We are a young survey company that maps harbours, rivers and drinking-water reservoirs. We need an uncrewed survey boat that measures depth by itself, and the first two are promised to port crews this season.

1. Six boats a year. One fitter with hand tools must be able to exchange any electronic unit.
2. Nominally 5.0 m by 2.0 m over the fenders. Survey gear may overhang the stern by 0.5 m. Draught at most 0.65 m, mass at most 1,100 kg with payload.
3. No exhaust. 8 kW of propulsion in all, at 48 V like our chargers. A 12-hour day at 4 knots.
4. It must steer home after any one drive fails.
5. 80 kg of payload, which may draw up to 2 kW. Three sonar heads, 276 x 110, 108 x 273 and 200 x 110 mm, each 130 mm deep, work under water. They are tied rigidly to an inertial unit, and their faces must survive a touch of the ground.
6. A self-logging probe, 78 mm across, 330 mm long and 3 kg, goes down to 100 m and back at 0.5 m/s, unattended. A snagged line must not hold the boat.
7. Two satellite antennas at least 1.5 m apart, and a radar 524 mm across with a clear view. One person must be able to lower all this to pass a bridge 1.6 m above the water.
8. Loads: 11 kN from a tow line, 4 kN from a mooring line, 3.5 kN on each of four lifting slings 4.2 m long, and 800 N from a person kneeling on top.
9. It stays afloat with its main compartment flooded. A stop from shore must work even when every computer has hung.
10. Salt water, and daily contact with quay walls.
11. A small metal boatyard builds it, with two welders. No moulds or press tools may be made for this boat.

**Design reasoning**

**One hull, and what it must float**

I start with mass. Four batteries weigh 176 kg, and with plating, drives and instruments I estimate 850 kg, or 930 kg with payload. Two slim hulls would float that too, but they double the bottoms and sides to weld, and leave the sonars on a bridge between them in disturbed water. I take one hull with a shallow vee of 13 degrees. At a draught of 570 mm its section under water is 0.19 m2. Over 3.8 m of straight hull that gives 0.72 m3, and the round bow supplies roughly the rest. The payload sinks it about 10 mm more.

Glass fibre needs a mould, which six boats a year can't have. So the hull is welded from 5052-H32 aluminium plate: 4.76 mm for the bottom, 3.04 mm for sides and deck. Most plates are flat or rolled to a plain cone or cylinder, so the yard works from laser-cut blanks with rolls and a brake. Frames and bulkheads slot over the keel and set the shape. An extruded round of 50 mm inside radius joins sides and gunwale where quay walls rub, above a D fender 110 mm high. The stern and bow compartments are shut tanks.

**Getting home on one drive**

Two fixed propellers steer by thrust difference until one stops. The other, 420 mm off centre, then turns the boat with 1,400 N x 0.42 m = 590 N m and nothing opposes it. Rudders would help only with flow over them. I hang each propeller in a pod that swivels 35 degrees each way. The boat's centre lies about 1.4 m ahead of the pods, so one pod must point atan(0.42/1.4) = 17 degrees off to push through it.

Each pod holds a frameless motor directly on the shaft: 30 N m at 1,300 rpm is 4.1 kW. The 290 mm propeller runs in a duct. The ideal bollard thrust is (4 x 1,000 x 0.066 x 4,000²)^⅓ = 1,620 N; I design for 1,400 N. Two 7206 angular-contact bearings take it both ways.

The pod's stock is a 56 mm aluminium tube in two acetal bushes. Thrust acts 275 mm below the middle of the lower bush: 385 N m on 14,500 mm3 is 27 MPa. The motor's leads run up through the stock, so no cable hangs in the water. Welding pulls the trunk out of line, so both bushes sit in one turned carrier, bedded in 10 mm of resin after all welding.

For steering, water at 5 knots puts about 160 N on the duct's side, 154 mm behind the stock: 25 N m. Bush friction adds about as much. A worm gear motor of 40 N m through 18 and 60 teeth is rated for 125 N m at 20 degrees a second, and the worm holds the pod without power. The propeller's slipstream will raise the need, so this goes on the test list.

**Power and the stop**

Two 48 V banks of 10.4 kWh each feed one motor, so a dead bank costs one drive. They stand on trays a little forward of amidships. Both charge a 24 V battery that runs steering, winch, pumps and computers. Each side's contactor and steering relay are held in through two contacts in series, one in the stop button and one in a separate radio receiver. No computer lies in that path. Power cables and signal cables pass the bulkheads through potted transits and glands. Every mast lead unplugs behind the rear hatches.

**Sonars and ground**

The heads bolt to a 12.7 mm pad in the floor of a watertight bay 440 mm wide, on metal spacers, so the gaskets don't set their position. The inertial unit bolts to the same pad. Two plate runners stand 15 mm lower than the sonar faces.

**The probe's line**

A motor drum stands in a well at the stern and a boom carries the line clear of it. The drum holds 105 m between flanges 102 mm apart, and a 12:1 gear motor turns it at up to 225 rpm. The motor stalls at 5 N m; on the empty core that is 230 N in the line and 413 N on the sheave. Across the boom it gives 181 N x 262 mm = 47 N m at the stay. The 28.6 x 6.35 mm tube sees 23 MPa there, which I accept beside a weld, where 6061 yields at about 105 MPa. The brake slips at the same torque, and the line's end is tied with twine that parts, so a snag costs the probe and not the boat.

**What stands up must come down**

A telescopic mast would have to seal and coil 11 leads. I use a rectangular tube on a hinge that folds aft by 58 degrees into a channel in the cover. I estimate that its weight pulls with up to 120 N m. Two 600 N gas struts on 100 mm cranks give at most 120 N m back, which leaves a hand's work. One ball lock pin holds it up, and holds it down from a second hole.

**Making and opening it**

The cover is 2.28 mm sheet in flat panels. Their edges are pressed over a plain 90 mm bar into a urethane pad and end in a 20 mm land, so the butt weld beside each round lies on the flat and can be ground flush. Most pod parts are turned, mast and boom are sawn from stock tube, and gears are hobbed. Hatches are routed from plate. Sonars, radar, motors, batteries and computers are bought, which spares the yard their making. Whether two welders can finish two boats this season, and six a year, isn't shown: welding hours and delivery times have to be worked out.

The order is: hull on a jig, leak test, carriers bedded, pods built on the bench and passed up from below, then batteries, electronics and cables. The cover follows with 30 bolts, then the mast, the winch and the whip antennas. In service the two rear hatches open onto the electronics, and a roof lid over an opening of 860 x 2,120 mm lets the batteries out.

**Check against the brief**

- Size: 5.005 x 2.000 m over the fenders, met as nominal. The overhang is 0.37 m, met. Draught 0.58 m and 930 kg with payload meet their limits as estimates; the first boat is to be weighed.
- Propulsion: 8.2 kW at 48 V, met.
- Twelve hours at 4 knots: 20.8 kWh / 12 h = 1.7 kW, of which instruments take about 0.3 kW. Hull drag is to be tested.
- One drive lost: 17 of 35 degrees used; to be tested on the water.
- Payload: 80 kg and 2 kW, met. The supply hangs on the port bank, so 2 kW lasts 5 hours at most, and less under way: missed for a 12-hour day, which would take five more batteries and 1,150 kg. How long does the buyer need it?
- Sonars: rigid mounting met. The runners keep the faces off ground that spans both of them, but a stone between them can still strike a face: missed there. Each face needs a replaceable polyurethane cover, to be tested for strength and lost range.
- Probe: a few turns must stay on the drum and the dock is above the water, which takes about 1 m, so a line of 100 m would fall short. With 105 m the probe reaches 104 m, met. At 225 rpm the line runs at 0.51 m/s even at the core, where a gear of 36:1 would leave 0.17 m/s. The motor has 3.3 N m against the probe's 1.9 on a full drum, where its driver slows the line from 1.5 to 0.5 m/s by the encoder: speed met by these sums. Nothing lays the line evenly, so winding is to be tested.
- Snagged line: released by brake and twine; to be tested.
- Antennas: 1.71 m apart, met. The radar sees clear ahead, but the light's stalk behind it stands in its beam: missed in that direction. Does the buyer accept the stalk's narrow shadow? Two whip antennas on the crossbar would stand in the beam as well, so they are on the aft deck and end 0.3 m below the radar, which costs radio range. Folded, the horn reaches 1.41 m above the water and the long whip, upright on the deck, 1.48 m, met. Folding by one person is to be tested.
- Tow: 11 kN on 48 x 7.94 mm beside the bow eye's hole is 29 MPa, about 87 with the hole's notch, against a yield of 193: met for a pull straight ahead. A pull from the side bends the eye and is to be tested. At 30 degrees off, 5.5 kN x 45 mm on 800 mm3 is 310 MPa, past yield: missed there, so it needs side brackets first. They would pass the twist on to the plating, where half of it, 124 N m, on a strip of 200 x 4.76 mm is still 164 MPa, too much beside a weld. So the brackets have to be worked out together with a floor behind the plating.
- Mooring: 4 kN on a cleat's two M6 screws is 100 MPa in shear. Pulled sideways 15 mm up, on half the 26 mm foot, it adds 115 MPa of tension: 207 MPa together against 450 for class A4-70, met at the screws. The pull's lever on pad and deck is to be tested.
- Lifting: 930 kg on four slings is 2.5 kN each if they share evenly, but two can carry nearly all, 5.1 kN each. The sockets and their welds are to be proof loaded at 7 kN, twice the brief's load. The model below still lacks the payload's batteries, the battery hoist with its gantry, the cradle, the sonar covers, the duct guards, the plugs at the units outside, a second 24 V battery and the tow eye's brackets and floor; lifting proof, tow eye and that 24 V battery hold up its release.
- Kneeling: 800 N on one roof beam gives 87 MPa at its unwelded edge, which yields at 193, met there. Between beams the skin may dish; to be tested.
- Flooding: the tanks hold an estimated 1.2 m3 against 0.93 t. Alone, the stern tank's 0.43 m3 would have to bear about 0.5 t, so trim has to be worked out with the lift of foam and batteries, then tested.
- Shore stop: independent of the computers by its wiring; to be tested.
- Exchange of units: those in the hull are screwed down from above and plugged, met for all but the batteries: at 44 kg each they need a hand hoist over the roof opening, so one comes with the boats, on a gantry 3 m wide and 3 m high that stands astride the hull ashore: missed afloat. The sonar heads come out downwards, so the boat must be lifted first: missed afloat too. Is a change ashore enough for both, on a cradle with a shelf under the heads? Radar, camera, lidar and the antennas on the crossbar have no plug drawn at the unit, so a new one needs a new lead through the mast or a potted transit: missed until each gets a plug there.
- Salt water and quay walls: anodes on keel and pods, fenders along sides and bow; wear is to be tested.
- Tools: no mould is needed. The extruded round must come from a stock profile, or it needs a die; this is still to be settled with the supplier.

Two weak spots remain. The ducts hang 200 mm lower than the runners, so on flat ground the pods touch first and the boat needs a cradle ashore. Each duct needs a guard within the 70 mm of draught left, still to be worked out. And both steering motors, and the contactors of both drives, depend on the single 24 V battery, so one side must get its own before release.

design.py (build123d, millimetres) builds the pieces and their assembly, and ends with product, the parts list, where each made piece names the folder of its shop programs. Its other words: bodies: what moves as one, the first standing still; joins: how the copies of a body hold; joints: a tree, each at 0 in the pose drawn; after: joints that move first; holds_by: the pair that keeps a setting, or hand, or load; stops: copies that meet at the end of a range; loops: pins that close a linkage; couples: gears, screws, belts and cables; cables: drawn only; order: each copy with the way it comes from, and how far; show: about six seconds of the product at work; comes_out: pulls right out; digs: goes into the ground; yearly: how many are made in a year; spec: the ratings, loads, sizes and flows of such a product; drives: what moves each axis; tools: tool points with their payload; balances: it walks, flies, swims or balances. Part 1 of 6:

FILE: design.py
"""Autonomous survey vessel, 5.0 m by 2.0 m: x to starboard, y forward from the transom, z up from the ducts."""

from functools import cache
from math import acos, atan, cos, degrees, dist, hypot, pi, radians, sin, sqrt, tan

from build123d import *


def sind(a):
    return sin(radians(a))


def cosd(a):
    return cos(radians(a))


def tand(a):
    return tan(radians(a))


def circle_of(d, count, start=0):
    """Evenly spaced points on a pitch circle."""
    return [(d / 2 * cosd(start + 360 * k / count), d / 2 * sind(start + 360 * k / count)) for k in range(count)]


def corners(across, along, at=(0, 0)):
    """The four points of a hole pattern."""
    return [(at[0] + sx * across / 2, at[1] + sy * along / 2) for sy in (-1, 1) for sx in (-1, 1)]


def both(points):
    """Points on the starboard side, then their twins to port."""
    return [(s * p[0], *p[1:]) for s in SIDES for p in points]


SIDES = (1, -1)  # starboard, port

# ---------------------------------------------------------------- stock
COVER_T, SKIN, PLATE, THICK, KEEL_T, LUG_T, PAD_T = 2.28, 3.04, 4.76, 6.35, 7.94, 9.53, 12.7
THICK_BEND = 10  # inside radius
EDGE_BREAK = 0.5  # on cut edges that no weld covers
CLEAR = {3: 3.4, 4: 4.5, 5: 5.5, 6: 6.6, 8: 9, 16: 16.27}  # clearance holes
CORE = {3: 2.5, 4: 3.3, 5: 4.2, 6: 5, 8: 6.8, 12: 10.5, 16: 14}  # tap drills
CLINCH = {5: (6.4, 8.7, 2), 6: (8.7, 11, 4), 8: (10.5, 12.7, 5.5)}  # self-clinching nuts: hole, body, height
CLOSED = {5: 8, 6: 10, 8: 14}  # depth of thread in those with a closed end
M16_NUT = (16, 24, 14.8, 19.6)  # ISO 7040: thread, flats, the hexagon's height, the collar's
SLOT_PLAY, PILOT, LEAD_HOLE = 0.3, 3.3, 10  # round notched bars; for tapping screws; for the bush round a fitting's cable

# ---------------------------------------------------------------- hull, to the inside of the plating
KNUCKLE_X, KNUCKLE_Z, DECK_Z, TRANSOM_Y = 947, 1030, 1117, 5
FLARE, GUNWALE, KNUCKLE_R = 9, 42, 50  # sides and transom lean out, the gunwale leans in; an extruded round joins them
KNUCKLE_CUT = KNUCKLE_R * tand((FLARE + GUNWALE) / 2)  # what the round takes from each plate
SHEER_Z = KNUCKLE_Z - KNUCKLE_CUT * cosd(FLARE)
KNUCKLE_AXIS = (-KNUCKLE_CUT * sind(FLARE) - KNUCKLE_R * cosd(FLARE), KNUCKLE_R * sind(FLARE) - KNUCKLE_CUT * cosd(FLARE))  # inboard of the corner, and below it
BOW_Y, BOW_R = 3860, 1047
TANK_Y, CORNER_LAP = BOW_Y - SKIN / 2, 1.5  # the bow bulkhead backs the butt between straight and rolled plating; the sides lap the transom's edge
KEEL_Z, DEADRISE, FOREFOOT_R = 360, 13, 1300  # bottom for a draught of 570
KEEL_BELOW, KEEL_ABOVE = 35, 60
WELL_X, WELL_Y, WELL_Z = 572, 528, 886
MID_Y, FRAME_Y = 1400, (1000, 1800, 2200, 2600, 3200, 3560)  # bulkhead and frames
FLOOR_Z, WEB = 600, 70
STRINGER_AT, STRINGER = (290, 570, 770), (38.1, 5)  # along the bottom from the keel
NOTCH_ROOM, BAY_GAP = 0.8, 0.2  # over the stringers in their notches; the weld's root gap at each end of the payload bay
MOUSE_D, MOUSE_UP, MOUSE_AHEAD = 20, 7, 80  # their limber holes: above the plating, and ahead of each bay's aft end
BAY_X, BAY_Y, BAY_Z = 220, (FRAME_Y[3] + SKIN, FRAME_Y[4]), (350, 900)  # payload bay
BAY_L, BAY_MID, BAY_RIM = BAY_Y[1] - BAY_Y[0], sum(BAY_Y) / 2, 35
BAY_SCREWS = [(x * (BAY_X - 20), y * (BAY_L / 2 - 20)) for y in (-1, 0, 1) for x in (-1, 0, 1) if x or y]
DECK_TOP = DECK_Z + SKIN
GUNWALE_IN = (DECK_Z - KNUCKLE_Z) * tand(GUNWALE)
DECK_X, DECK_Y, BOW_X = KNUCKLE_X - GUNWALE_IN, TRANSOM_Y + GUNWALE_IN, KNUCKLE_X - BOW_R
CHINE_X = (KNUCKLE_X - (KNUCKLE_Z - KEEL_Z) * tand(FLARE)) / (1 - tand(FLARE) * tand(DEADRISE))
CHINE_Z = KEEL_Z + CHINE_X * tand(DEADRISE)
RAIL_D, RAIL_ENDS, BOW_RAIL_TURN, BOW_RAIL_ARCS = 9.525, ((78, 628), (BOW_Y - 1, 572)), 78, 6  # spray rail: y, z; how far it follows the chine round the bow
FENDER_Z, FENDER_H, FENDER_T, FENDER_R, FENDER_WALL, FENDER_END = 950, 110, 58, 24, 9, 560
FENDER_ROUND, FENDER_LEG = 20, 50  # the caps' rims, and the corners' legs
FENDER_STRIP, FENDER_HOLE, FENDER_SCREW_Y = (31.75, 6.35), 8, [640 + 440 * k for k in range(8)]
FENDER_SLOT, FENDER_WASHER = 10, (6.4, 18, 1.6)  # slots along the side plating take up the long strip's pitch; washers ISO 7093 cover them
STERN_SCREW_X, BOW_SCREW_TURNS, STRIP_OVER = (660, 840), (7, 30, 53, 76), 40  # the other fenders' screws, and how far a strip runs past them
FENDER_PLUG = 14  # round the bow tank they go in from outside, through plugged holes, into closed nuts
STRIP_Y, STRIP_PITCH, STRIP_W, STRIP_T, STRIP_LEAN, STRIP_TOP, STRIP_FOOT = 822, 880, 128, 15, 45, 888, (630, 616)
CLEAT_X, CLEAT_Y, CLEAT_PITCH, CLEAT_PAD_W = 842, (205, 3655), 44, 124
CLEATS = both([(CLEAT_X, y) for y in CLEAT_Y])
BOW_EYE, BOW_EYE_D, BOW_EYE_R = (883, 647), (28, 76), 10  # for tow line and trailer winch: from the bow bulkhead, z; hole and rim; the rounds at its root
BEAM_Y, BEAM_H = 4320, 68  # under the cover's nose
SIDELIGHTS, SIDELIGHT_PITCH = both([(610, 4440)]), 44
WHIPS, WHIP_GLANDS = both([(640, 300)]), both([(640, 370)])  # on the aft deck, below the radar's beam
LIDAR_AT, LIDAR_PITCH = (0, 4560), 92
BILGE_Y, PUMP_PAD, PUMP_SEAT = (850, 1600, 3680), (90, 130), 5  # pumps, low beside the keel; their pads, and the bevel that lies on the plating
OUTLET_Y, OUTLET_Z, HOSE_LOOP_Z = (920, 1755, 3700), 800, 1000  # their outlets to port, between the rubbing strips
LIMBER_Y, LIMBER_Z, LIMBER_D = (WELL_Y - 40, *[y + 100 for y in BILGE_Y], BOW_Y + 40), KEEL_Z + 18, 20  # through the keel
AFT_MANHOLES, BOW_MANHOLES, MANHOLE_D, MANHOLE_RIM = [(0, 640), *both([(705, 760)])], both([(470, 900)]), 200, 250  # x, z
MANHOLE_SCREWS, DRAIN_HOLE, DRAIN_SCREWS = circle_of(228, 6), 16, both([(19, 0)])
FOAM_Y, FOAM, FOAM_Z = (2000, 2400, 2900, 3380), (330, 280, 140), 775
LIFT_W, LIFT_L, LIFT_THREAD, LIFT_TAP, LIFT_PLUG_L, SLING = 38.1, 200, 16, 32, 16, 4200  # sockets for four M16 hoist rings, flush with the deck
LIFTS = [(760, WELL_Y - LIFT_W / 2), (830, TANK_Y - LIFT_W / 2)]  # on the bulkheads of the two tanks, outside the cover
POD_X, RACE_X = 420, 690  # pods and cable trays
POWER_TRANSITS, SIGNAL_TRANSITS, BOW_TRANSIT, AFT_TRANSITS = both([(POD_X, 760)]), both([(RACE_X, 1040)]), (0, 1020), [(156, 800), (110, 800), *both([(WHIPS[0][0], 1038)])]  # x, z
TRANSIT_D, GROMMET_D, GLAND_HOLE = 70, 16, 12.2

# ---------------------------------------------------------------- cover, to the inside of its skin
GASKET_T, SPONGE_T, GASKET_GAP = 3, 4, 2.5  # rubber and closed-cell foam, and what both are squeezed to
M8_SPACER, M6_SPACER, LID_SPACER, SONAR_RIM = (8.4, 16), (6.4, 12), (8.4, 25), 10
FLANGE_Z, GASKET_HOLE = DECK_TOP + GASKET_GAP, M8_SPACER[1] + 2
COVER_Z, ROOF_Z, BACK_Y, RIDGE_Y, NOSE_Y, WALL_X = FLANGE_Z + PLATE, 1544, 542, 1440, 4330, 856
BACK_LEAN, WALL_LEAN, ROOF_FALL, FACET_FALL, CHEEK_FALL, COVER_R = 38, 4, 5, 42, 10, 45
FACETS = {
    "back": Plane((0, BACK_Y, COVER_Z), (1, 0, 0), (0, -1, tand(BACK_LEAN))),
    "roof": Plane((0, 0, ROOF_Z), (1, 0, 0), (0, 0, 1)),
    "slope": Plane((0, RIDGE_Y, ROOF_Z), (1, 0, 0), (0, tand(ROOF_FALL), 1)),
    "nose": Plane((0, NOSE_Y, COVER_Z), (1, 0, 0), (0, 1, 1)),
    "wall": Plane((WALL_X, 0, COVER_Z), (0, 1, 0), (1, 0, tand(WALL_LEAN))),
    "facet": Plane((540, RIDGE_Y, ROOF_Z), (0, 1, -tand(ROOF_FALL)), (tand(FACET_FALL), tand(ROOF_FALL), 1)),
    "cheek": Plane((781, 3730, COVER_Z), (0, 1, -tand(CHEEK_FALL)), (tand(FACET_FALL), tand(CHEEK_FALL), 1)),
    "corner": Plane((785, BACK_Y, COVER_Z), z_dir=(1.3, -1, tand(BACK_LEAN) + 1.3 * tand(WALL_LEAN))),
}
LAND = 20  # each round is pressed over a 90 mm bar into a urethane pad, and ends in a straight land; the butt weld lies there, on the flat, and is ground flush
ROLLED_TO = {  # each panel carries the rounded edges toward these neighbours
    "back": ("roof", "corner"), "roof": ("facet",), "slope": ("facet", "nose"), "nose": ("cheek",),
    "cheek": ("slope",), "facet": ("back", "wall"), "corner": ("facet",), "wall": ("corner",),
}
BACK, ROOF, SLOPE, FACET, CHEEK = (FACETS[k].offset(COVER_T) for k in ("back", "roof", "slope", "facet", "cheek"))
OPENING = [(0, 630), (720, 630), (765, 700), (765, 2700), (690, 3730), (665, BOW_Y), (540, 4250), (0, 4250)]
DECK_BOLTS = [(250, 595), (620, 595), *[(805, 700 + 400 * k) for k in range(6)], (778, 3100), (750, 3500), (722, 3780)]
NOSE_LIP = [(764, 4030), (698, NOSE_Y + 40), (0, NOSE_Y + 40)]  # over the bow tank the flange stands out from the cover
NOSE_BOLTS = [(746, 4030), (692, 4290), (420, NOSE_Y + 22), (140, NOSE_Y + 22)]  # from above, through that lip, into closed nuts
# With both weldments finished, the lip is drilled from transfer screws in those nuts and bolted down; then deck and flange are drilled together, and the flange gets its nuts
COVER_BOLTS = DECK_BOLTS + NOSE_BOLTS
HATCH = [(120, 14), (738, 14), (750, 252), (583, 446), (120, 446)]  # in the plane of the back
HATCH_T, HATCH_R, HATCH_EDGE, HATCH_GAP, HATCH_SEAL, HATCH_LAP = 16, 32, 8, 6, 10, 70
LATCHES = [(160, 60), (700, 60), (560, 392), (160, 392)]
CHANNEL_X, CHANNEL_Z, WEB_Y = 70, 1279, 1397
EDGE_R, EDGE_UP = 9.525, 12  # a quarter-round bar makes each edge of the channel, from just above its floor
LID_W, LID_V, LID_GAP, LID_SEAL, LID_SEAL_W = 1030, (15, 2330), 10, 14, 15  # along the sloping roof
LID_L, LID_MID = LID_V[1] - LID_V[0], sum(LID_V) / 2
ROOF_OPENING = (860, 2120)
RIB_Y, ARCH_Y, RIB_H, RIB_W, SOLAR_SOCKET_Y = (2200, 2950), 3708, 50, 40, 2550  # the framing round it
KNOB_X, LID_END_X, KNOB_V = 488, 170, [v - LID_MID for v in (42, 2070, 2255)]
KNOBS = both([(KNOB_X, v) for v in KNOB_V])
LID_BEAM_V = [KNOB_V[0] + k * (KNOB_V[1] - KNOB_V[0]) / 5 for k in range(1, 6)]
LID_SCREWS = both([(KNOB_X, v) for v in LID_BEAM_V[:-1]] + [(LID_END_X, s * KNOB_V[0]) for s in SIDES])
SOLAR, SOLAR_V = (800, 1050, 3), (-540, 540)
LAMPS, LAMP_L, LAMP_FEET, LAMP_LEAD = both([(340, 937)]), 290, 348, (135, 46)
VENT_AT, VENT_HOLE, BUTTONS, BUTTON_HOLE = (-322, -228), 150, [(54, -92 - 47 * k) for k in range(3)], 22.3  # on the starboard facet
PANEL_AT, PANEL_TURN, PANEL, PANEL_T = (215, 185), 14, (330, 200), 8  # on the cheeks
PANEL_SCREWS = corners(PANEL[0] - 36, PANEL[1] - 36)

# ---------------------------------------------------------------- mast
PIVOT_Y, PIVOT_Z, RAKE, FOLD = 1267, 1350, 21, 58  # hinge
MAST_W, MAST_D, MAST_WALL, MAST_R, MAST_FOOT, MAST_TOP = 50.8, 76.2, 3.175, 5, 35, 2338
MAST_EXIT, REST_S, TUBE_D, TUBE_WALL = 60, 230, 25.4, 3.175
LEDGE_Z, LOCK_Y, LOCK_D, MAST_GLAND_Y, PIVOT_BORE, PIVOT_BUSH_D, BAR_PORT = 1485, 1295, 10, 1360, 25, 40, 15
# Two gas struts of 600 N carry the mast's 40 to 120 N m, to within 10 N m over the whole fold
CRANK, STRUT_FOOT, STRUT_PAD_D, REST_SADDLE = 100, (1030, 1400), 32, (3, 60)  # ahead of the pivot; y, z on the channel's walls; the rubber on the rest
STRUT, STRUT_FORCE, STRUT_BALL, STRUT_SOCKET, STUD_L = (18, 8, 120), 600, 10, 16, 12  # tube, rod and stroke
BAR_Y, BAR_Z, BAR_X, BAR_W, BAR_H, BAR_WALL, BAR_R = 1010, 1997, 900, 50.8, 19.05, 3.175, 6
BAR_TOP = BAR_Z + BAR_H / 2
GNSS_SLEEVE, BAR_SLEEVE, LEAD_BUSH_L, PLUG_GRIP = (16.5, 22), (6.4, 10), 8, 0.08
LEAD_D, DATA_D, LOOM_PORT, MAST_GLAND = 5, 6, 25, (40, 28, 12)  # RG58 and two-core leads, Ethernet; the gland's thread, bore and thread length
GNSS_X, BEACON_X, STUB_X = 853, 575, 244
WHIP_TOPS, STUB_TOP = (2048, 1741), 2192
RADAR_Y, RADAR_D, RADAR_BELT, RADAR_H = 872, 524, 80, 248
RADAR_HOLES, RADAR_POCKETS, RADAR_RIBS = corners(233, 141.5), (300, 404), 8
STALK_D, STALK_WALL, STALK_Z, STALK_Y, STALK_LEAN, STALK_R, LIGHT_Y = 22.225, 3.175, (2301, 2606), 536, 15, (80, 50), 690
ARM_Z, ARM_W, ARM_H, ARM_WALL, ARM_R, ARM_END, HORN_Y, CAMERA_Y = 1990, 38.1, 25.4, 2, 3, 1450, 1370, 1405
ARM_CHEEK = (56, 36, 12)  # to its eye, high, eye

# ---------------------------------------------------------------- pods and steering
STOCK_Y, POD_Z, STEER = 720, 170, 35
POD_D, POD_L, STOCK_AT, STOCK_SEAT = 148, 224, 42, 68  # along the pod from its aft joint; the stock's seat above its axis
STATOR_D, STATOR_BORE, STATOR_Z, TAIL_BORE, SPIGOT, ROTOR_SEAT = 130, 82, (100, 200), 124, 12, 28
END_TURNS, EXIT_R, EXIT_ANGLES, LEAD_BEND = 12, 51, (0, -15, 15, 27), 36  # the leads leave the aft end winding along the axis, and turn up into the stock at three diameters
POD_SCREWS, CAP_SCREWS, POD_TAP, POD_LAND, NOTCH_D = circle_of(139, 6), circle_of(78, 4, 45), 12, 8, 11.113
RING_GROOVE, NOSE_RECESS = (4, 2.4), (36, 24)  # width and depth for a cord of 3; diameter and depth
THRUST, FRONT = (30, 62, 16), (20, 47, 14)  # bearings 7206 and 6204: bore, outside, width
THRUST_SPLIT, THRUST_COLLAR, THRUST_SHOULDER = 44, 36, 54  # diameters: between its rings, and what the inner and the outer one bear on
THRUST_Z, FRONT_Z, TAIL_END, SEAL_Z, SHAFT_SEAL = SPIGOT - 2 * THRUST[2], STATOR_Z[1] + 13, -80, (-52, -79), (25, 40, 7)  # the thrust nut passes over the seals' track
OIL_Z, OIL_SEAT, OIL_SPOT, OIL_TAP, OIL_WASHER = -62, 42, 14.287, 12, (6.4, 12, 1.6)  # the plug of the oil chamber between the seals
PROP_D, PROP_PITCH, PROP_SEAT, PROP_THREAD, HUB_Z, SHAFT_END = 290, 270, 20, 16, (-136, -84), -176
NOSE_END, NOSE_ANODE, ANODE_TAP, SHAFT_ANODE = 60, (110, 22, 10), 20, (46, 42, 22)  # the nose's flat; diameter, height and the screw's seat; diameter, length and thread
BOND_ON_WHEEL, BOND_ON_SHELF, BOND_TAP, BOND_LOOP = (-60, 0), (-130, 0), 10, 70  # the lead that bonds each pod to the hull: its screws from the stock, and its slack
HUB_SHIM, SHAFT_NUT, STOCK_NUT = (PROP_SEAT, 28, 2), (THRUST[0], 45, 9), (45, 65, 13)  # DIN 988, KMK 6, KMK 9: bore, outside, width
BEARING_GRIP, PIN_GRIP, SEAL_GRIP = 0.01, 0.02, 0.2  # interference on the diameter
PROP_KEY, ROTOR_KEY, WHEEL_KEY = (6, 6, 36, 3.5), (8, 7, 60, 4), (14, 9, 56, 5.5)  # DIN 6885: width, height, length, depth in the shaft
DUCT_R, DUCT_BORE, DUCT_Z, DUCT_BELT, DUCT_FLARE, STRUT_ANGLES = POD_Z, 148, (-185, -40), 40, ((159, -40), (148, -84)), (30, 150, 270)
STOCK_D, STOCK_BORE, JOURNAL, WHEEL_SEAT, STOCK_SPIGOT, STOCK_SPOT, STOCK_THREAD, RELIEF_DEPTH = 56, 31.75, 55, 50, 52, 57, STOCK_NUT[0], 2.4
STOCK_MOUTH, MOUTH_DEPTH, MOUTH_TAPER = 44, 70, 15  # the leads enter its foot abreast
STOCK_COLLAR, STOCK_PLUG_L, STOCK_PLUG_SQUEEZE, POWER_D, HALL_D = (62, 12), 25, 0.8, 12, 5  # diameter and length; cores of 35 mm2, and the sensors' lead
POD_LEADS = [*[(POWER_D, p) for p in circle_of(16, 3, 90)], (HALL_D, (0, -11))]  # side by side in the stock
TRUNK_D, TRUNK_WALL, TRUNK_Z = 114.3, 6.35, 425
DAM, DAM_Z, POUR_D, POUR_X = (80, 12), 8, 22, 45  # the O-ring that shuts the resin's gap below; the holes in the shelf, one to pour and one to vent
CARRIER_D, CARRIER_ID, CARRIER_BORE, CARRIER_HEAD, BUSH_L, BUSH_FLANGE, STOCK_SEAL = 81, 63.5, 70, (88, 4), 40, 5, (55, 70, 8)
BUSH_BORE, BUSH_GRIP = 55.5, 0.08  # pressing takes 0.09 of the play, and soaking and warmth up to 0.18; 0.27 stays
STEER_Z, STEER_W = 700, 300
STEER_TOP = STEER_Z + THICK
CARRIER_TOP = STEER_TOP + CARRIER_HEAD[1]
WHEEL_Z, WHEEL_HUB, GEAR_W, MODULE, WHEEL_TEETH, PINION_TEETH, BACKLASH = CARRIER_TOP + BUSH_FLANGE + 0.15, 60, 20, 3, 60, 18, 0.3
STOCK_TOP, CENTRES, PINION_BORE, STOP_R = WHEEL_Z + WHEEL_HUB + STOCK_NUT[2] + 3, MODULE * (WHEEL_TEETH + PINION_TEETH) / 2, 20, 72
WHEEL_KEYWAY, PINION_W, PINION_KEY, PINION_KEYWAY = WHEEL_SEAT / 2 + 3.8, GEAR_W + 2, 6, PINION_BORE / 2 + 2.8
GEARBOX_HOLES, STOP_PIN, PINION_WASHER, PINION_TAP = corners(72, 64), (16, 40), (9, 28, 3), 20

# ---------------------------------------------------------------- winch and boom
WINCH_Y, WINCH_Z, FLANGE_D, CORE_D, DRUM_HALF, DRUM_FLANGE, WOUND_D, LINE_D, LINE_L = 75, 1021, 152, 40, 51, 5, 133, 3.5, 105000
CHEEK_X, CHEEK_R, CHEEK_FOOT, BASE_TOP = 72, 44, 48, WELL_Z + THICK
CHEEK_OUT, CHEEK_BOLTS, DRUM_BEARING, DRUM_SEAL, SET_Z = CHEEK_X + PAD_T, (-32, 32), (20, 32, 7), (12, 25, 5), 63
MOTOR_HOLES, CAN_HOLES, CAN_D, CAN_BORE, CAN_L, CAN_RIBS, CAN_GLAND = circle_of(48, 4), circle_of(73, 4, 45), 84, 65, 80, 36, 71
CAN_GASKET, CAN_GAP, CAN_ROOT, CAP_T, CAN_TAP, COVER_TAP, CHEEK_TAP = 1, 0.8, CAN_D / 2 - 1.6, 6, 14, 11, 16
DRUM_HUB, SET_FLAT, SET_L, LINE_HOLE, DRUM_SEAT = 36, 5, 12, CORE_D / 2 + 8, DRUM_BEARING[1] - 0.02
BASE_BOLTS, WELL_GLANDS = corners(216, 64, (0, WINCH_Y + 10)), both([(20, 170)])
SHEAVE_Y, SHEAVE_Z, SHEAVE_R, SHEAVE_RIM, SHEAVE_W, SHEAVE_PIN, BOOM_SLOPE, BOOM_TIP = -328, 1189, 30, 34, 12, 8, 38, 12
BOOM_D, BOOM_WALL, STALL_TORQUE = 28.575, 6.35, 5
STAY_D, STAY_WALL, KNEE_S, STAY_Z, STAY_PLATE, BELL_ARM_Z = 22.225, 4.76, 262, 795, (76, 104), 1084
STAY_SCREWS, COPE_PLAY, SHEAVE_BORE, SHEAVE_GROOVE, CLIP_SEAT = both([(25, 0)]), 0.2, SHEAVE_PIN + 0.1, 5, 6
BELL_D, BELL_MOUTH, BELL_WALL, BELL_Z = 86, 126, 2.5, (912, 1012, 1126)
DOCK_Z, BELL_WEB, BELL_EYE = 1030, (3, 19), 34  # the probe's stop, and the web above it
WEB_T = BELL_WEB[1] - BELL_WEB[0]
BELL_NECK, BELL_LIP, LIP_R = 6, 8, 6  # its wall behind the arm, and at the mouth, where the line runs over a polished round
BELL_THROAT, THROAT_R, BELL_BUFFER, BELL_BARB = 18, 6.5, 38, (0.4, 3)  # the liner: its bore, flared at both ends; its flange, which stops the probe; the barb's catch and height
DOCK_SWITCH, DOCK_SWITCH_X, DOCK_BUSH, BOOM_PORT = (12, 32), 26, (4, LEAD_HOLE, LEAD_BUSH_L), (8, 18)  # M12 x 1, in the stop; the bushes and the slot for its lead
FAIRLEAD_S, FAIRLEAD, FAIRLEAD_R, GUIDE_D, GUIDE_AT, GUIDE_TAP = 313, (101.6, 50.8, 36), 4, 12.7, (-11, 11), 11
LINER_WINDOW, LINER_PLAY = (85, 36), 0.3
PROBE_D, PROBE_Z = 78, (725, 812, DOCK_Z - 1)

# ---------------------------------------------------------------- equipment
TRAY_X, TRAY_W, TRAY_LIP, TRAY_Y, RACE = 445, 390, 45, (MID_Y + SKIN, FRAME_Y[5] + 10), (50.8, 25.4, 2)
TRAY_TOP, SHELF_TOP, SHELF_W, SERVICE_W = FLOOR_Z + THICK, 900, 1780, 420
SHELF_Y = (FRAME_Y[0] + SKIN, MID_Y)
SHELF_MID = sum(SHELF_Y) / 2
FOOT, SOCKET_H = 4, 14
UNITS = {  # width, length, height, screw, screws, sockets
    "Battery": (340, 506, 260, 6, 4, 6), "Motor controller": (200, 240, 80, 6, 4, 7), "Converter": (140, 200, 60, 5, 4, 3),
    "Solar charger": (130, 160, 55, 5, 2, 3), "Contactor": (90, 66, 72, 5, 2, 3), "Fuse": (150, 90, 45, 5, 2, 8), "Isolator": (96, 84, 50, 5, 2, 3),
    "Backup battery": (180, 260, 170, 6, 4, 8), "Inverter": (250, 300, 100, 6, 4, 3), "Fire suppressor": (100, 100, 240, 6, 2, 1),
    "Computer": (220, 200, 80, 5, 4, 5), "Ethernet switch": (180, 110, 45, 5, 2, 9), "Router": (130, 160, 45, 5, 2, 4), "GNSS receiver": (130, 160, 55, 5, 2, 6),
    "Inertial unit": (120, 120, 90, 6, 4, 1), "Sonar interface": (280, 170, 60, 5, 4, 6), "Bilge pump": (70, 70, 110, 5, 4, 2),
    "Charge socket": (70, 50, 40, 5, 2, 1), "Service fuse": (150, 90, 45, 5, 2, 7), "Stop receiver": (130, 160, 45, 5, 2, 6),
}
PLUS_POLES, POLE_TAP, POLE_FUSE = (4, 5), 14, (24, 20, 12)  # a battery's positive terminals, tapped M8; the fuse on each: flats, height, stud
ON_TRAY = [("Motor controller", 0, 1600), ("Converter", -90, 1900), ("Solar charger", -90, 2180), ("Contactor", 100, 1850),
           ("Fuse", 100, 2030), ("Isolator", 100, 2230), ("Battery", 0, 2690), ("Battery", 0, 3260)]
ON_SERVICE = [("Backup battery", -80, 1990), ("Isolator", 120, 1862), ("Service fuse", 120, 1997), ("Fire suppressor", 120, 2140), ("Inverter", 0, 2390)]
CHARGE_SOCKET, EARTH_AT = ("Charge socket", 90, 215), (170, 2260)  # from the stock, on its shelf; on the service plate
ON_SHELF = [(name, x, SHELF_MID) for name, x in (("Computer", 625), ("Computer", -515), ("Ethernet switch", -295), ("Router", 260), ("GNSS receiver", 415), ("Stop receiver", -695))]
BOX, BOX_WALL, BOX_BOSS, BOX_SOCKET_Z = (350, 160, 70), 3, 12, 20
BOX_FEET, BOX_LID_SCREWS = corners(BOX[0] - 20, BOX[1] + 22), corners(BOX[0] - 16, BOX[1] - 16)
BOARD, BOARD_T, BOARD_X, TERMINAL_X = (150, 110), 1.6, (78, -78), [24 * k - 60 for k in range(6)]
BOARD_HOLES = [(k * (BOARD[0] / 2 - 5), s * (BOARD[1] / 2 - 20)) for s in SIDES for k in (-1, 0, 1)]
SONAR_DEPTH, SONAR_RAKE, RUNNER_BELOW, RUNNER_RAMPS = 130, 80, 15, (150, 420)  # the faces lie in one plane, between two runners
SONARS = {  # width, length, depth, place along the bay, screws, connector
    "Sonar receiver": (276, 110, SONAR_DEPTH, -215, corners(220, 60), 0), "Sonar projector": (108, 273, SONAR_DEPTH, -15, corners(70, 236), -102),
    "Forward sonar": (200, 110, SONAR_DEPTH, 215, corners(150, 60), 0),
}
SONAR_SCREWS = [(u, y + v) for _, _, _, y, screws, _ in SONARS.values() for u, v in screws]  # each draws its head onto a spacer, inside the gasket
IMU_Y, LID_GLANDS = -15, [(-105 + 70 * k, -170) for k in range(4)]

# ---------------------------------------------------------------- planes that pieces lie in
BOTTOM = Plane((0, 0, KEEL_Z), (0, 1, 0), (sind(DEADRISE), 0, -cosd(DEADRISE)))
SIDE = Plane((KNUCKLE_X, 0, KNUCKLE_Z), (0, 1, 0), (cosd(FLARE), 0, -sind(FLARE)))
TRANSOM = Plane((0, TRANSOM_Y, KNUCKLE_Z), (1, 0, 0), (0, -cosd(FLARE), -sind(FLARE)))
SIDE_GUNWALE = Plane(SIDE.origin, (0, 1, 0), (cosd(GUNWALE), 0, sind(GUNWALE)))
STERN_GUNWALE = Plane(TRANSOM.origin, (1, 0, 0), (0, -cosd(GUNWALE), sind(GUNWALE)))
DRAIN = Plane((0, KEEL_Z, 0), (cosd(DEADRISE), sind(DEADRISE), 0), (0, 0, 1)).location * Pos(50, 18)  # in a bulkhead, just above the bottom
MAST = Plane((0, PIVOT_Y, PIVOT_Z), (1, 0, 0), (0, -sind(RAKE), cosd(RAKE)))
WINCH = Plane((0, WINCH_Y, WINCH_Z), (0, 1, 0), (1, 0, 0))
BOOM = Plane((0, SHEAVE_Y, SHEAVE_Z), (1, 0, 0), (0, -cosd(BOOM_SLOPE), sind(BOOM_SLOPE)))
UP, DOWN, FORE, AFT, STBD, PORT = (0, 0, 1), (0, 0, -1), (0, 1, 0), (0, -1, 0), (1, 0, 0), (-1, 0, 0)
CUT = Mode.SUBTRACT
ON_BASE = (Align.CENTER, Align.CENTER, Align.MIN)


def side_x(z):
    return KNUCKLE_X - (KNUCKLE_Z - z) * tand(FLARE)


def transom_y(z):
    return TRANSOM_Y + (KNUCKLE_Z - z) * tand(FLARE)


def mast_y(z, face=0):
    """The mast's middle at a height, or its front (1) or aft (-1) face."""
    return PIVOT_Y - (z - PIVOT_Z) * tand(RAKE) + face * MAST_D / 2 / cosd(RAKE)


def down_side(z):
    """A height as measured along the side plating or the transom, from the knuckle."""
    return (z - KNUCKLE_Z) / cosd(FLARE)


def point(place, *local):
    """A point of a placed piece, in the boat's frame."""
    place = place.location if isinstance(place, Plane) else place
    return tuple((place * Pos(*local)).position)


def seat(at, way=UP):
    """The place of a fastener whose head looks along way."""
    return Plane(at, z_dir=way).location


def to_port(place, flip=None):
    """The twin of a place. A flat piece of thickness flip is turned over; any other is its own mirror image."""
    p = place if isinstance(place, Plane) else Plane(place)
    o, x, z = (Vector(-v.X, v.Y, v.Z) for v in (p.origin, p.x_dir, p.z_dir))
    return (Plane(o, -x, z) if flip is None else Plane(o + z * flip, x, -z)).location


def pair(place, flip=None):
    return [place.location if isinstance(place, Plane) else place, to_port(place, flip)]


# ---------------------------------------------------------------- features
def turned(*outline, mode=Mode.ADD):
    """Revolves (radius, z) points about z. A third number chamfers that corner, or rounds it if negative."""
    with BuildSketch(Plane.XZ) as half:
        Polygon(*[p[:2] for p in outline], align=None)
        for r, z, size in (p for p in outline if len(p) > 2):
            corner = half.vertices().sort_by_distance((r, z, 0))[0]
            chamfer(corner, size) if size > 0 else fillet(corner, -size)
    revolve(half.sketch, Axis.Z, mode=mode)


def rod(d, z0, z1, at=((0, 0),), mode=Mode.ADD, on=Plane.XY):
    with BuildSketch(on.offset(z0)) as section:
        with Locations(*at):
            Circle(d / 2)
    extrude(section.sketch, z1 - z0, dir=on.z_dir, mode=mode)


def bore(d, z0, z1, at=((0, 0),), on=Plane.XY):
    rod(d, z0, z1, at, CUT, on)


def block(w, l, z0, z1, r=0, at=((0, 0),), mode=Mode.ADD, on=Plane.XY):
    with BuildSketch(on.offset(z0)) as section:
        with Locations(*at):
            RectangleRounded(w, l, r) if r else Rectangle(w, l)
    extrude(section.sketch, z1 - z0, dir=on.z_dir, mode=mode)


def prism(outline, z0, z1, r=0, mode=Mode.ADD, on=Plane.XY):
    with BuildSketch(on.offset(z0)) as section:
        Polygon(*outline, align=None)
        if r:
            fillet(section.vertices(), r)
    extrude(section.sketch, z1 - z0, dir=on.z_dir, mode=mode)


def slots(width, length, z0, z1, at=((0, 0),), on=Plane.XY):
    """Round-ended slots along the x of their places."""
    with BuildSketch(on.offset(z0)) as section:
        with Locations(*at):
            SlotOverall(length, width)
    extrude(section.sketch, z1 - z0, dir=on.z_dir, mode=CUT)


def break_edges(plate, free):
    """Chamfers both faces of a flat plate along the cuts whose middle is free."""
    levels = plate.edges().group_by(Axis.Z)
    chamfer([edge for edge in levels[0] + levels[-1] if free(edge @ 0.5)], EDGE_BREAK)


def on_line(p, line):
    """Whether a point lies, seen from above, on a line of corners."""
    return any(dist(a, (p.X, p.Y)) + dist((p.X, p.Y), b) - dist(a, b) < 1e-6 for a, b in zip(line, line[1:]))


def hexagon(flats, z0, z1, mode=Mode.ADD):
    prism(circle_of(flats / cosd(30), 6), z0, z1, mode=mode)


def tapped(d, depth, at, on):
    """Blind tapped holes into the face that lies on a plane; the drill goes 5 deeper."""
    bore(d, -depth, 0, at, on)
    bore(CORE[d], -depth - 5, 0, at, on)


def countersunk(d, depth, at, on):
    """Through holes for ISO 10642 heads that lie flush with a plane."""
    with Locations(on), Locations(*at):
        CounterSinkHole(CLEAR[d] / 2, 1.12 * d, depth, 90)


def folded(line, t, r, z0, z1, on):
    """A sheet of thickness t, folded with inside radius r along a middle line."""
    with BuildSketch(on.offset(z0)) as section:
        with BuildLine() as middle:
            FilletPolyline(*line, radius=r + t / 2)
        trace(middle.edges(), t)
    extrude(section.sketch, z1 - z0, dir=on.z_dir)


def keyway(key, shaft_d, z):
    """A round-ended keyway on the +y side of a shaft along z."""
    with BuildSketch(Plane((0, shaft_d / 2 - key[3], z), (0, 0, 1), FORE)) as slot:
        SlotOverall(key[2], key[0])
    extrude(slot.sketch, key[1], mode=CUT)


def hub_keyway(width, top, z0, z1):
    block(width, top, z0, z1, at=[(0, top / 2)], mode=CUT)


def unit_holes(name, x=0, y=0):
    """The screw holes of a piece of equipment that stands at x, y."""
    w, l, _, _, count, _ = UNITS[name]
    return corners(w - 30, l + 22, (x, y)) if count == 4 else [(x, y - l / 2 - 11), (x, y + l / 2 + 11)]


def tap_for(units, z0, z1):
    for name, x, y in units:
        bore(UNITS[name][3], z0, z1, unit_holes(name, x, y))


def to_port_hand(shape):
    with BuildPart() as part:
        add(shape.mirror(Plane.YZ))
    return part.part


# ================================================================ hull
HALF_SECTION = [(0, KEEL_Z), (CHINE_X, CHINE_Z), (KNUCKLE_X, KNUCKLE_Z), (DECK_X, DECK_Z)]


def section_plate():
    """A plate across the hull, notched for keel and stringers."""
    with BuildSketch() as shape:
        Polygon(*HALF_SECTION, *[(-x, z) for x, z in HALF_SECTION[:0:-1]], align=None)
        fillet(shape.vertices().group_by(Axis.Y)[-2], KNUCKLE_R)
    extrude(shape.sketch, SKIN, dir=UP)
    block(KEEL_T + SLOT_PLAY, 2 * KEEL_ABOVE, 0, SKIN, at=[(0, KEEL_Z)], mode=CUT)
    for s in SIDES:
        slope = Plane((0, KEEL_Z, 0), (cosd(DEADRISE), s * sind(DEADRISE), 0), UP)
        block(STRINGER[1] + SLOT_PLAY, 2 * (STRINGER[0] + NOTCH_ROOM), 0, SKIN, at=[(s * u, 0) for u in STRINGER_AT], mode=CUT, on=slope)


def make_frame():
    with BuildPart() as part:
        section_plate()
        knee = OPENING[4][0] + 80
        half = [(side_x(FLOOR_Z) - WEB, FLOOR_Z), (KNUCKLE_X - WEB, KNUCKLE_Z - 30), (knee, DECK_Z - 40), (knee, DECK_Z + 60)]
        prism(half + [(-x, z) for x, z in half[::-1]], 0, SKIN, 25, CUT)
        bore(100, 0, SKIN, both([(140, 500)]))
        bore(60, 0, SKIN, both([(420, 530)]))
        bore(30, 0, SKIN, both([(50, KEEL_Z + 40), (BAY_X + 25, KEEL_Z + 78)]))  # limber holes, at the keel and beside the payload bay
    return part.part


def round_manholes(manholes):
    return [(x + u, z + v) for x, z in manholes for u, v in MANHOLE_SCREWS]


def tank_plate(manholes):
    """The bulkhead of a buoyancy tank, with its inspection plates and its drain"""
    section_plate()
    bore(MANHOLE_D, 0, SKIN, manholes)
    bore(PILOT, 0, SKIN, round_manholes(manholes))
    bore(DRAIN_HOLE, 0, SKIN, on=Plane(DRAIN))
    bore(PILOT, 0, SKIN, DRAIN_SCREWS, Plane(DRAIN))


def make_aft_bulkhead():
    with BuildPart() as part:
        tank_plate(AFT_MANHOLES)
        bore(GLAND_HOLE, 0, SKIN, AFT_TRANSITS)
    return part.part


def make_mid_bulkhead():
    with BuildPart() as part:
        section_plate()
        bore(TRANSIT_D, 0, SKIN, POWER_TRANSITS + SIGNAL_TRANSITS)
    return part.part


def make_bow_bulkhead():
    with BuildPart() as part:
        tank_plate(BOW_MANHOLES)
        bore(TRANSIT_D, 0, SKIN, [BOW_TRANSIT])
    return part.part


def make_aft_keel():
    low, high = KEEL_Z - KEEL_BELOW, KEEL_Z + KEEL_ABOVE
    with BuildPart() as part:
        prism([(transom_y(low), low), (BAY_Y[0], low), (BAY_Y[0], high), (transom_y(high), high)], 0, KEEL_T)
        bore(LIMBER_D, 0, KEEL_T, [(y, LIMBER_Z) for y in LIMBER_Y if y < BAY_Y[0]])
        chamfer(part.edges().filter_by(Axis.X), EDGE_BREAK)
    return part.part


@cache
def bow_form():
    """The room inside the starboard bow, with its aft face at y = 0."""
    with BuildPart() as form:
        with BuildSketch(Plane.XZ) as shape:
            Polygon((BOW_X, KEEL_Z - 50), (side_x(KEEL_Z - 50), KEEL_Z - 50), *HALF_SECTION[2:], (BOW_X, DECK_Z), align=None)
            fillet(shape.vertices().sort_by(Axis.X)[-1], KNUCKLE_R)
        revolve(axis=Axis((BOW_X, 0, 0), UP), revolution_arc=90)
        rod(2 * FOREFOOT_R, -500, 1500, mode=Mode.INTERSECT, on=Plane(BOTTOM.offset(-FOREFOOT_R).origin, BOTTOM.z_dir * -1, BOTTOM.y_dir))
        split(bisect_by=Plane.YZ)
    return form.part


def bow_plating(kind, index, t, from_x):
    with BuildPart() as form:
        add(bow_form())
        if from_x:
            split(bisect_by=Plane.YZ.offset(from_x))
    face = form.faces().filter_by(kind).sort_by(Axis.Z)[index]
    with BuildPart() as part:
        thicken(face, t)
    return part.part


def make_stem():
    """Its head backs the seam between the bow knuckles."""
    head = [(sqrt((BOW_R + KNUCKLE_AXIS[0] + KNUCKLE_R * cosd(a)) ** 2 - (KEEL_T / 2 - BOW_X) ** 2), KNUCKLE_Z + KNUCKLE_AXIS[1] + KNUCKLE_R * sind(a)) for a in (-FLARE, FLARE, GUNWALE)]
    tip = head[0][0]
    edge = bow_form().faces().sort_by(Axis.X)[0].edges().filter_by(GeomType.ELLIPSE)[0]
    chine, half = edge.vertices().sort_by(Axis.Z)[-1], edge @ 0.5
    low, high = KEEL_Z - KEEL_BELOW, KEEL_Z + KEEL_ABOVE
    with BuildPart() as part:
        with BuildSketch() as shape:
            with BuildLine():
                Polyline((0, high), (BAY_Y[1] - BOW_Y, high), (BAY_Y[1] - BOW_Y, low), (0, low))
                ThreePointArc((0, low), (half.Y + 14, half.Z - 26), (chine.Y + 2, chine.Z - 12))
                Polyline((chine.Y + 2, chine.Z - 12), (tip + 2, SHEER_Z - 1), head[0])
                ThreePointArc(*head)
                Polyline(head[2], (tip - KEEL_ABOVE, head[2][1]), (chine.Y - KEEL_ABOVE, chine.Z + 25))
                ThreePointArc((chine.Y - KEEL_ABOVE, chine.Z + 25), (half.Y - 26, half.Z + 54), (0, high))
            make_face()
            with Locations(BOW_EYE):
                Circle(BOW_EYE_D[1] / 2)
                Circle(BOW_EYE_D[0] / 2, mode=CUT)
            fillet(shape.face().outer_wire().vertices().sort_by_distance(BOW_EYE)[:2], BOW_EYE_R)
        extrude(amount=KEEL_T, dir=UP)
        bore(LIMBER_D, 0, KEEL_T, [(y - BOW_Y, LIMBER_Z) for y in LIMBER_Y if y > BAY_Y[1]])
        break_edges(part, lambda p: BAY_Y[1] - BOW_Y + 1 < p.X < chine.Y)
    return part.part


def make_bottom_plate():
    keel, bay, chine = (x / cosd(DEADRISE) for x in (KEEL_T / 2, BAY_X, CHINE_X))
    aft, fore = BAY_Y[0] - BAY_GAP, BAY_Y[1] + BAY_GAP
    with BuildPart() as part:
        prism([(transom_y(KEEL_Z), keel), (aft, keel), (aft, bay), (fore, bay), (fore, keel), (BOW_Y, keel),
               (BOW_Y, chine), (transom_y(CHINE_Z), chine)], 0, PLATE)
        with BuildSketch():  # the trunk passes at a slant
            with Locations((STOCK_Y, (POD_X - PLATE / 2 * sind(DEADRISE)) / cosd(DEADRISE))):
                Ellipse((TRUNK_D + 0.3) / 2, (TRUNK_D / cosd(DEADRISE) + PLATE * tand(DEADRISE) + 0.5) / 2)
        extrude(amount=PLATE, mode=CUT)
    return part.part


def make_starboard_forefoot():
    return bow_plating(GeomType.CYLINDER, 0, PLATE, KEEL_T / 2)


def make_port_forefoot():
    return to_port_hand(make_starboard_forefoot())


def round_bow(angle):
    """A turn along the starboard bow, in the frame of its pieces."""
    return Pos(BOW_X, 0, 0) * Rot(0, 0, angle) * Pos(-BOW_X, 0, 0)


BOW_SEATS = [Plane(round_bow(a) * SIDE.location * Pos(0, down_side(FENDER_Z))) for a in BOW_SCREW_TURNS]  # of the fender's screws, looking out


def bow_plate_blank():
    return bow_plating(GeomType.CONE, 0, SKIN, KEEL_T / 2)


def make_starboard_bow_plate():
    blank = bow_plate_blank()
    with BuildPart() as part:
        add(blank)
        for plane in BOW_SEATS:
            bore(CLINCH[6][0], -1, SKIN + 1, on=plane)
    return part.part


def make_port_bow_plate():
    return to_port_hand(make_starboard_bow_plate())


def make_starboard_bow_gunwale():
    return bow_plating(GeomType.CONE, 1, SKIN, 0)


def make_port_bow_gunwale():
    return to_port_hand(make_starboard_bow_gunwale())


def make_starboard_side():
    lap = [(transom_y(z) - CORNER_LAP, down_side(z)) for z in (SHEER_Z - CORNER_LAP, CHINE_Z)]
    with BuildPart() as part:
        prism([(BOW_Y, down_side(CHINE_Z)), (BOW_Y, -KNUCKLE_CUT), (transom_y(SHEER_Z), -KNUCKLE_CUT), *lap], 0, SKIN)
        slots(CLEAR[6], FENDER_SLOT, 0, SKIN, [(y, down_side(FENDER_Z)) for y in FENDER_SCREW_Y])
    return part.part


def make_port_side():
    with BuildPart() as part:
        add(make_starboard_side())
        bore(27, 0, SKIN, [(y, down_side(OUTLET_Z)) for y in OUTLET_Y])  # bilge outlets
    return part.part


def knuckle_section(on):
    """The round between plating and gunwale, about the corner where their inner faces would meet; x points outboard."""
    with BuildSketch(on) as section:
        with BuildLine():
            inner, outer = (CenterArc(KNUCKLE_AXIS, r, -FLARE, FLARE + GUNWALE) for r in (KNUCKLE_R, KNUCKLE_R + SKIN))
            Line(inner @ 0, outer @ 0)
            Line(inner @ 1, outer @ 1)
        make_face()
    return section.sketch


def mitred_knuckle(length):
    """From a mitre at z = 0 to a square end."""
    with BuildPart() as part:
        extrude(knuckle_section(Plane.XY.offset(-KNUCKLE_R)), length + KNUCKLE_R, dir=UP)
        split(bisect_by=Plane((0, 0, 0), z_dir=(1, 0, 1)))
    return part.part


def make_port_knuckle():
    return mitred_knuckle(BOW_Y - TRANSOM_Y)


def make_starboard_knuckle():
    return to_port_hand(make_port_knuckle())


def make_starboard_stern_knuckle():
    return mitred_knuckle(KNUCKLE_X - WELL_X)


def make_port_stern_knuckle():
    return to_port_hand(make_starboard_stern_knuckle())


GUNWALE_W, GUNWALE_MITRE = (DECK_Z - KNUCKLE_Z) / cosd(GUNWALE), KNUCKLE_CUT * sind(GUNWALE)
KNUCKLE_TURN = degrees(acos(-BOW_X / (BOW_R - GUNWALE_MITRE)))


def make_starboard_bow_knuckle():
    """Its square end makes a vee with its twin's; one weld fills it, and fuses both to the stem's head."""
    with BuildPart() as part:
        revolve(knuckle_section(Plane((KNUCKLE_X, 0, 0), STBD, AFT)), Axis((BOW_X, 0, 0), UP), KNUCKLE_TURN)
    return part.part


def make_port_bow_knuckle():
    return to_port_hand(make_starboard_bow_knuckle())


def make_side_gunwale():
    with BuildPart() as part:
        prism([(TRANSOM_Y + GUNWALE_MITRE, KNUCKLE_CUT), (BOW_Y, KNUCKLE_CUT), (BOW_Y, GUNWALE_W), (DECK_Y, GUNWALE_W)], 0, SKIN)
    return part.part


def make_stern_gunwale():
    with BuildPart() as part:
        prism([(WELL_X, KNUCKLE_CUT), (KNUCKLE_X - GUNWALE_MITRE, KNUCKLE_CUT), (DECK_X, GUNWALE_W), (WELL_X, GUNWALE_W)], 0, SKIN)
    return part.part


def make_transom():
    half = [(CHINE_X, down_side(CHINE_Z)), (side_x(SHEER_Z), -KNUCKLE_CUT)]
    with BuildPart() as part:
        prism([(0, down_side(KEEL_Z)), *half, *[(-x, v) for x, v in half[::-1]]], 0, PLATE)
        block(2 * WELL_X, -2 * down_side(WELL_Z), 0, PLATE, 4, mode=CUT)
        bore(CLINCH[6][0], 0, PLATE, [(x, down_side(STAY_Z) + v) for x, v in STAY_SCREWS])
        bore(CLEAR[6], 0, PLATE, both([(x, down_side(FENDER_Z)) for x in STERN_SCREW_X]))
    return part.part


def make_well_tub():
    x, z, low = WELL_X + SKIN / 2, WELL_Z - SKIN / 2, WELL_Z - SKIN
    with BuildPart() as part:
        folded([(-x, DECK_Z), (-x, z), (x, z), (x, DECK_Z)], SKIN, 4, -WELL_Y, 0, Plane.XZ)
        with BuildSketch(Plane.YZ) as shape:
            Polygon((transom_y(low), low - 1), (WELL_Y + 1, low - 1), (WELL_Y + 1, DECK_Z), (DECK_Y, DECK_Z), (TRANSOM_Y, KNUCKLE_Z),
                    (transom_y(WELL_Z + 8), WELL_Z + 8), (transom_y(low), WELL_Z + 5), align=None)
            fillet(shape.vertices().sort_by(Axis.X)[0], KNUCKLE_R)
        extrude(amount=KNUCKLE_X, both=True, mode=Mode.INTERSECT)
        bore(CLINCH[6][0], low, WELL_Z, BASE_BOLTS)
        bore(GLAND_HOLE, low, WELL_Z, WELL_GLANDS)
    return part.part


def cleat_holes(x, y):
    return [(x, y - CLEAT_PITCH / 2), (x, y + CLEAT_PITCH / 2)]


def sidelight_holes(x, y):
    return [(x, y - SIDELIGHT_PITCH / 2), (x, y + SIDELIGHT_PITCH / 2)]


def make_deck_plate():
    with BuildPart() as part:
        prism([(0, WELL_Y), (WELL_X, WELL_Y), (WELL_X, DECK_Y), (DECK_X, DECK_Y), (DECK_X, BOW_Y), *OPENING[5::-1]], 0, SKIN)
        bore(CLEAR[8], 0, SKIN, DECK_BOLTS)
        bore(CLEAR[6], 0, SKIN, [p for at in CLEATS[:2] for p in cleat_holes(*at)])
        bore(LIFT_THREAD + 1, 0, SKIN, LIFTS)
        bore(CLEAR[8], 0, SKIN, WHIPS[:1])
        bore(GLAND_HOLE, 0, SKIN, WHIP_GLANDS[:1])
        break_edges(part, lambda p: on_line(p, OPENING))
    return part.part

def make_cleat_pad():
    """A doubler under a cleat, welded to deck and gunwale, and at one end to the stern gunwale or a frame."""
    out, aft, fore = DECK_X - CLEAT_X, DECK_Y - CLEAT_Y[0], CLEAT_Y[1] - FRAME_Y[5] - SKIN
    with BuildPart() as part:
        block(CLEAT_PAD_W, fore - aft, 0, PAD_T, 5, [(out - CLEAT_PAD_W / 2, (aft + fore) / 2)])
        bore(6, 0, PAD_T, cleat_holes(0, 0))
    return part.part


def make_foredeck_beam():
    """From gunwale to gunwale under the seal of the cover's nose."""
    half = [(BOW_X + sqrt((DECK_X - BOW_X + drop * tand(GUNWALE)) ** 2 - (BEAM_Y + PLATE - BOW_Y) ** 2), DECK_Z - drop) for drop in (BEAM_H, 0)]
    with BuildPart() as part:
        prism(half + [(-x, z) for x, z in half[::-1]], 0, PLATE)
    return part.part


def make_foredeck():
    r = DECK_X - BOW_X
    with BuildPart() as part:
        with BuildSketch():
            with Locations((BOW_X, BOW_Y)):
                Circle(r)
            with Locations((-BOW_X, BOW_Y)):
                Circle(r, mode=Mode.INTERSECT)
            split(bisect_by=Plane((0, BOW_Y, 0), z_dir=FORE))
        extrude(amount=SKIN)
        bore(CLINCH[5][0], 0, SKIN, [p for at in SIDELIGHTS for p in sidelight_holes(*at)] + corners(LIDAR_PITCH, LIDAR_PITCH, LIDAR_AT))
        bore(14, 0, SKIN, [*SIDELIGHTS, LIDAR_AT])  # cable holes
        bore(CLINCH[8][0], 0, SKIN, both(NOSE_BOLTS))
    return part.part


STRINGER_Y = transom_y(KEEL_Z + STRINGER_AT[0] * sind(DEADRISE)) + 0.5
STRINGER_L = TANK_Y + SKIN - STRINGER_Y
MOUSE_HOLES = [(STRINGER[0] / 2 - MOUSE_UP, y + MOUSE_AHEAD - STRINGER_Y) for y in sorted((STRINGER_Y, WELL_Y, MID_Y, *FRAME_Y))]


def make_stringer():
    """In every bay a limber hole breaks out of the edge that stands on the plating."""
    with BuildPart() as part:
        block(STRINGER[1], STRINGER[0], 0, STRINGER_L)
        bore(MOUSE_D, -STRINGER[1], STRINGER[1], MOUSE_HOLES, Plane.YZ)
    return part.part


RAIL = [Vector(point(SIDE, y, down_side(z), SKIN + RAIL_D / 2)) for y, z in RAIL_ENDS]
RAIL_L = round((RAIL[1] - RAIL[0]).length)


def make_spray_rail():
    with BuildPart() as part:
        rod(RAIL_D, 0, RAIL_L)
    return part.part


def bow_rail_line():
    """Arcs on the bow plate, as high above the chine as the straight rail ends."""
    def at(angle):
        z = CHINE_Z
        for _ in range(30):  # the forefoot rises to meet the cone
            r = side_x(z) - BOW_X
            z = KEEL_Z + (BOW_X + r * cosd(angle)) * tand(DEADRISE) + (FOREFOOT_R - sqrt(FOREFOOT_R**2 - (r * sind(angle)) ** 2)) / cosd(DEADRISE)
        return Vector(point(round_bow(angle) * SIDE.location, 0, down_side(z + RAIL_ENDS[1][1] - CHINE_Z), SKIN + RAIL_D / 2 + 0.1))

    with BuildLine() as path:
        heading = FORE
        for k in range(BOW_RAIL_ARCS):
            heading = TangentArc(*(at(BOW_RAIL_TURN * (k + n) / BOW_RAIL_ARCS) for n in (0, 1)), tangent=heading) % 1
    return path.wire()


def make_starboard_bow_rail():
    line = bow_rail_line()
    with BuildPart() as part:
        with BuildSketch(Plane(line @ 0, z_dir=FORE)):
            Circle(RAIL_D / 2)
        sweep(path=line)
    return part.part


def make_port_bow_rail():
    return to_port_hand(make_starboard_bow_rail())


def make_lifting_socket():
    """A post that is welded along a bulkhead and all round under the deck."""
    with BuildPart() as part:
        block(LIFT_W, LIFT_W, -LIFT_L, 0)
        tapped(LIFT_THREAD, LIFT_TAP, [(0, 0)], Plane.XY)
    return part.part


def make_buoyancy_block():
    with BuildPart() as part:
        block(FOAM[1], FOAM[2], 0, FOAM[0])
    return part.part


# ---------------------------------------------------------------- payload bay, trays and shelves
BAY_H = BAY_Z[1] - BAY_Z[0] - PAD_T


def make_bay_side():
    with BuildPart() as part:
        block(BAY_L, BAY_H, 0, PLATE)
    return part.part


def make_bay_end():
    with BuildPart() as part:
        block(2 * (BAY_X - PLATE), BAY_H, 0, PLATE)
    return part.part


def make_sonar_pad():
    with BuildPart() as part:
        block(2 * BAY_X, BAY_L, 0, PAD_T)
        bore(CLEAR[8], 0, PAD_T, SONAR_SCREWS)
        bore(22, 0, PAD_T, [(0, y + plug) for _, _, _, y, _, plug in SONARS.values()])
        tap_for([("Inertial unit", 0, IMU_Y)], 0, PAD_T)
    return part.part


def make_sonar_runner():
    """One of two skids that take the ground and lift ropes past the sonars."""
    top, low = KEEL_Z + BAY_X * tand(DEADRISE) - PLATE / cosd(DEADRISE), BAY_Z[0] - GASKET_GAP - SONAR_DEPTH - RUNNER_BELOW
    aft, fore = BAY_Y[0] - RUNNER_RAMPS[0], BAY_Y[1] + RUNNER_RAMPS[1]
    with BuildPart() as part:
        with BuildSketch() as shape:
            Polygon((aft, top), (aft, top - 10), (BAY_Y[0], low), (BAY_Y[1], low), (fore, top - 10), (fore, top), align=None)
            fillet(shape.vertices().group_by(Axis.Y)[0], 100)
        extrude(amount=KEEL_T, dir=UP)
        bore(80, 0, KEEL_T, [(BAY_MID + k * BAY_L / 3, (low + BAY_Z[0]) / 2) for k in (-1, 0, 1)])
        break_edges(part, lambda p: p.Y < top - 1)
    return part.part
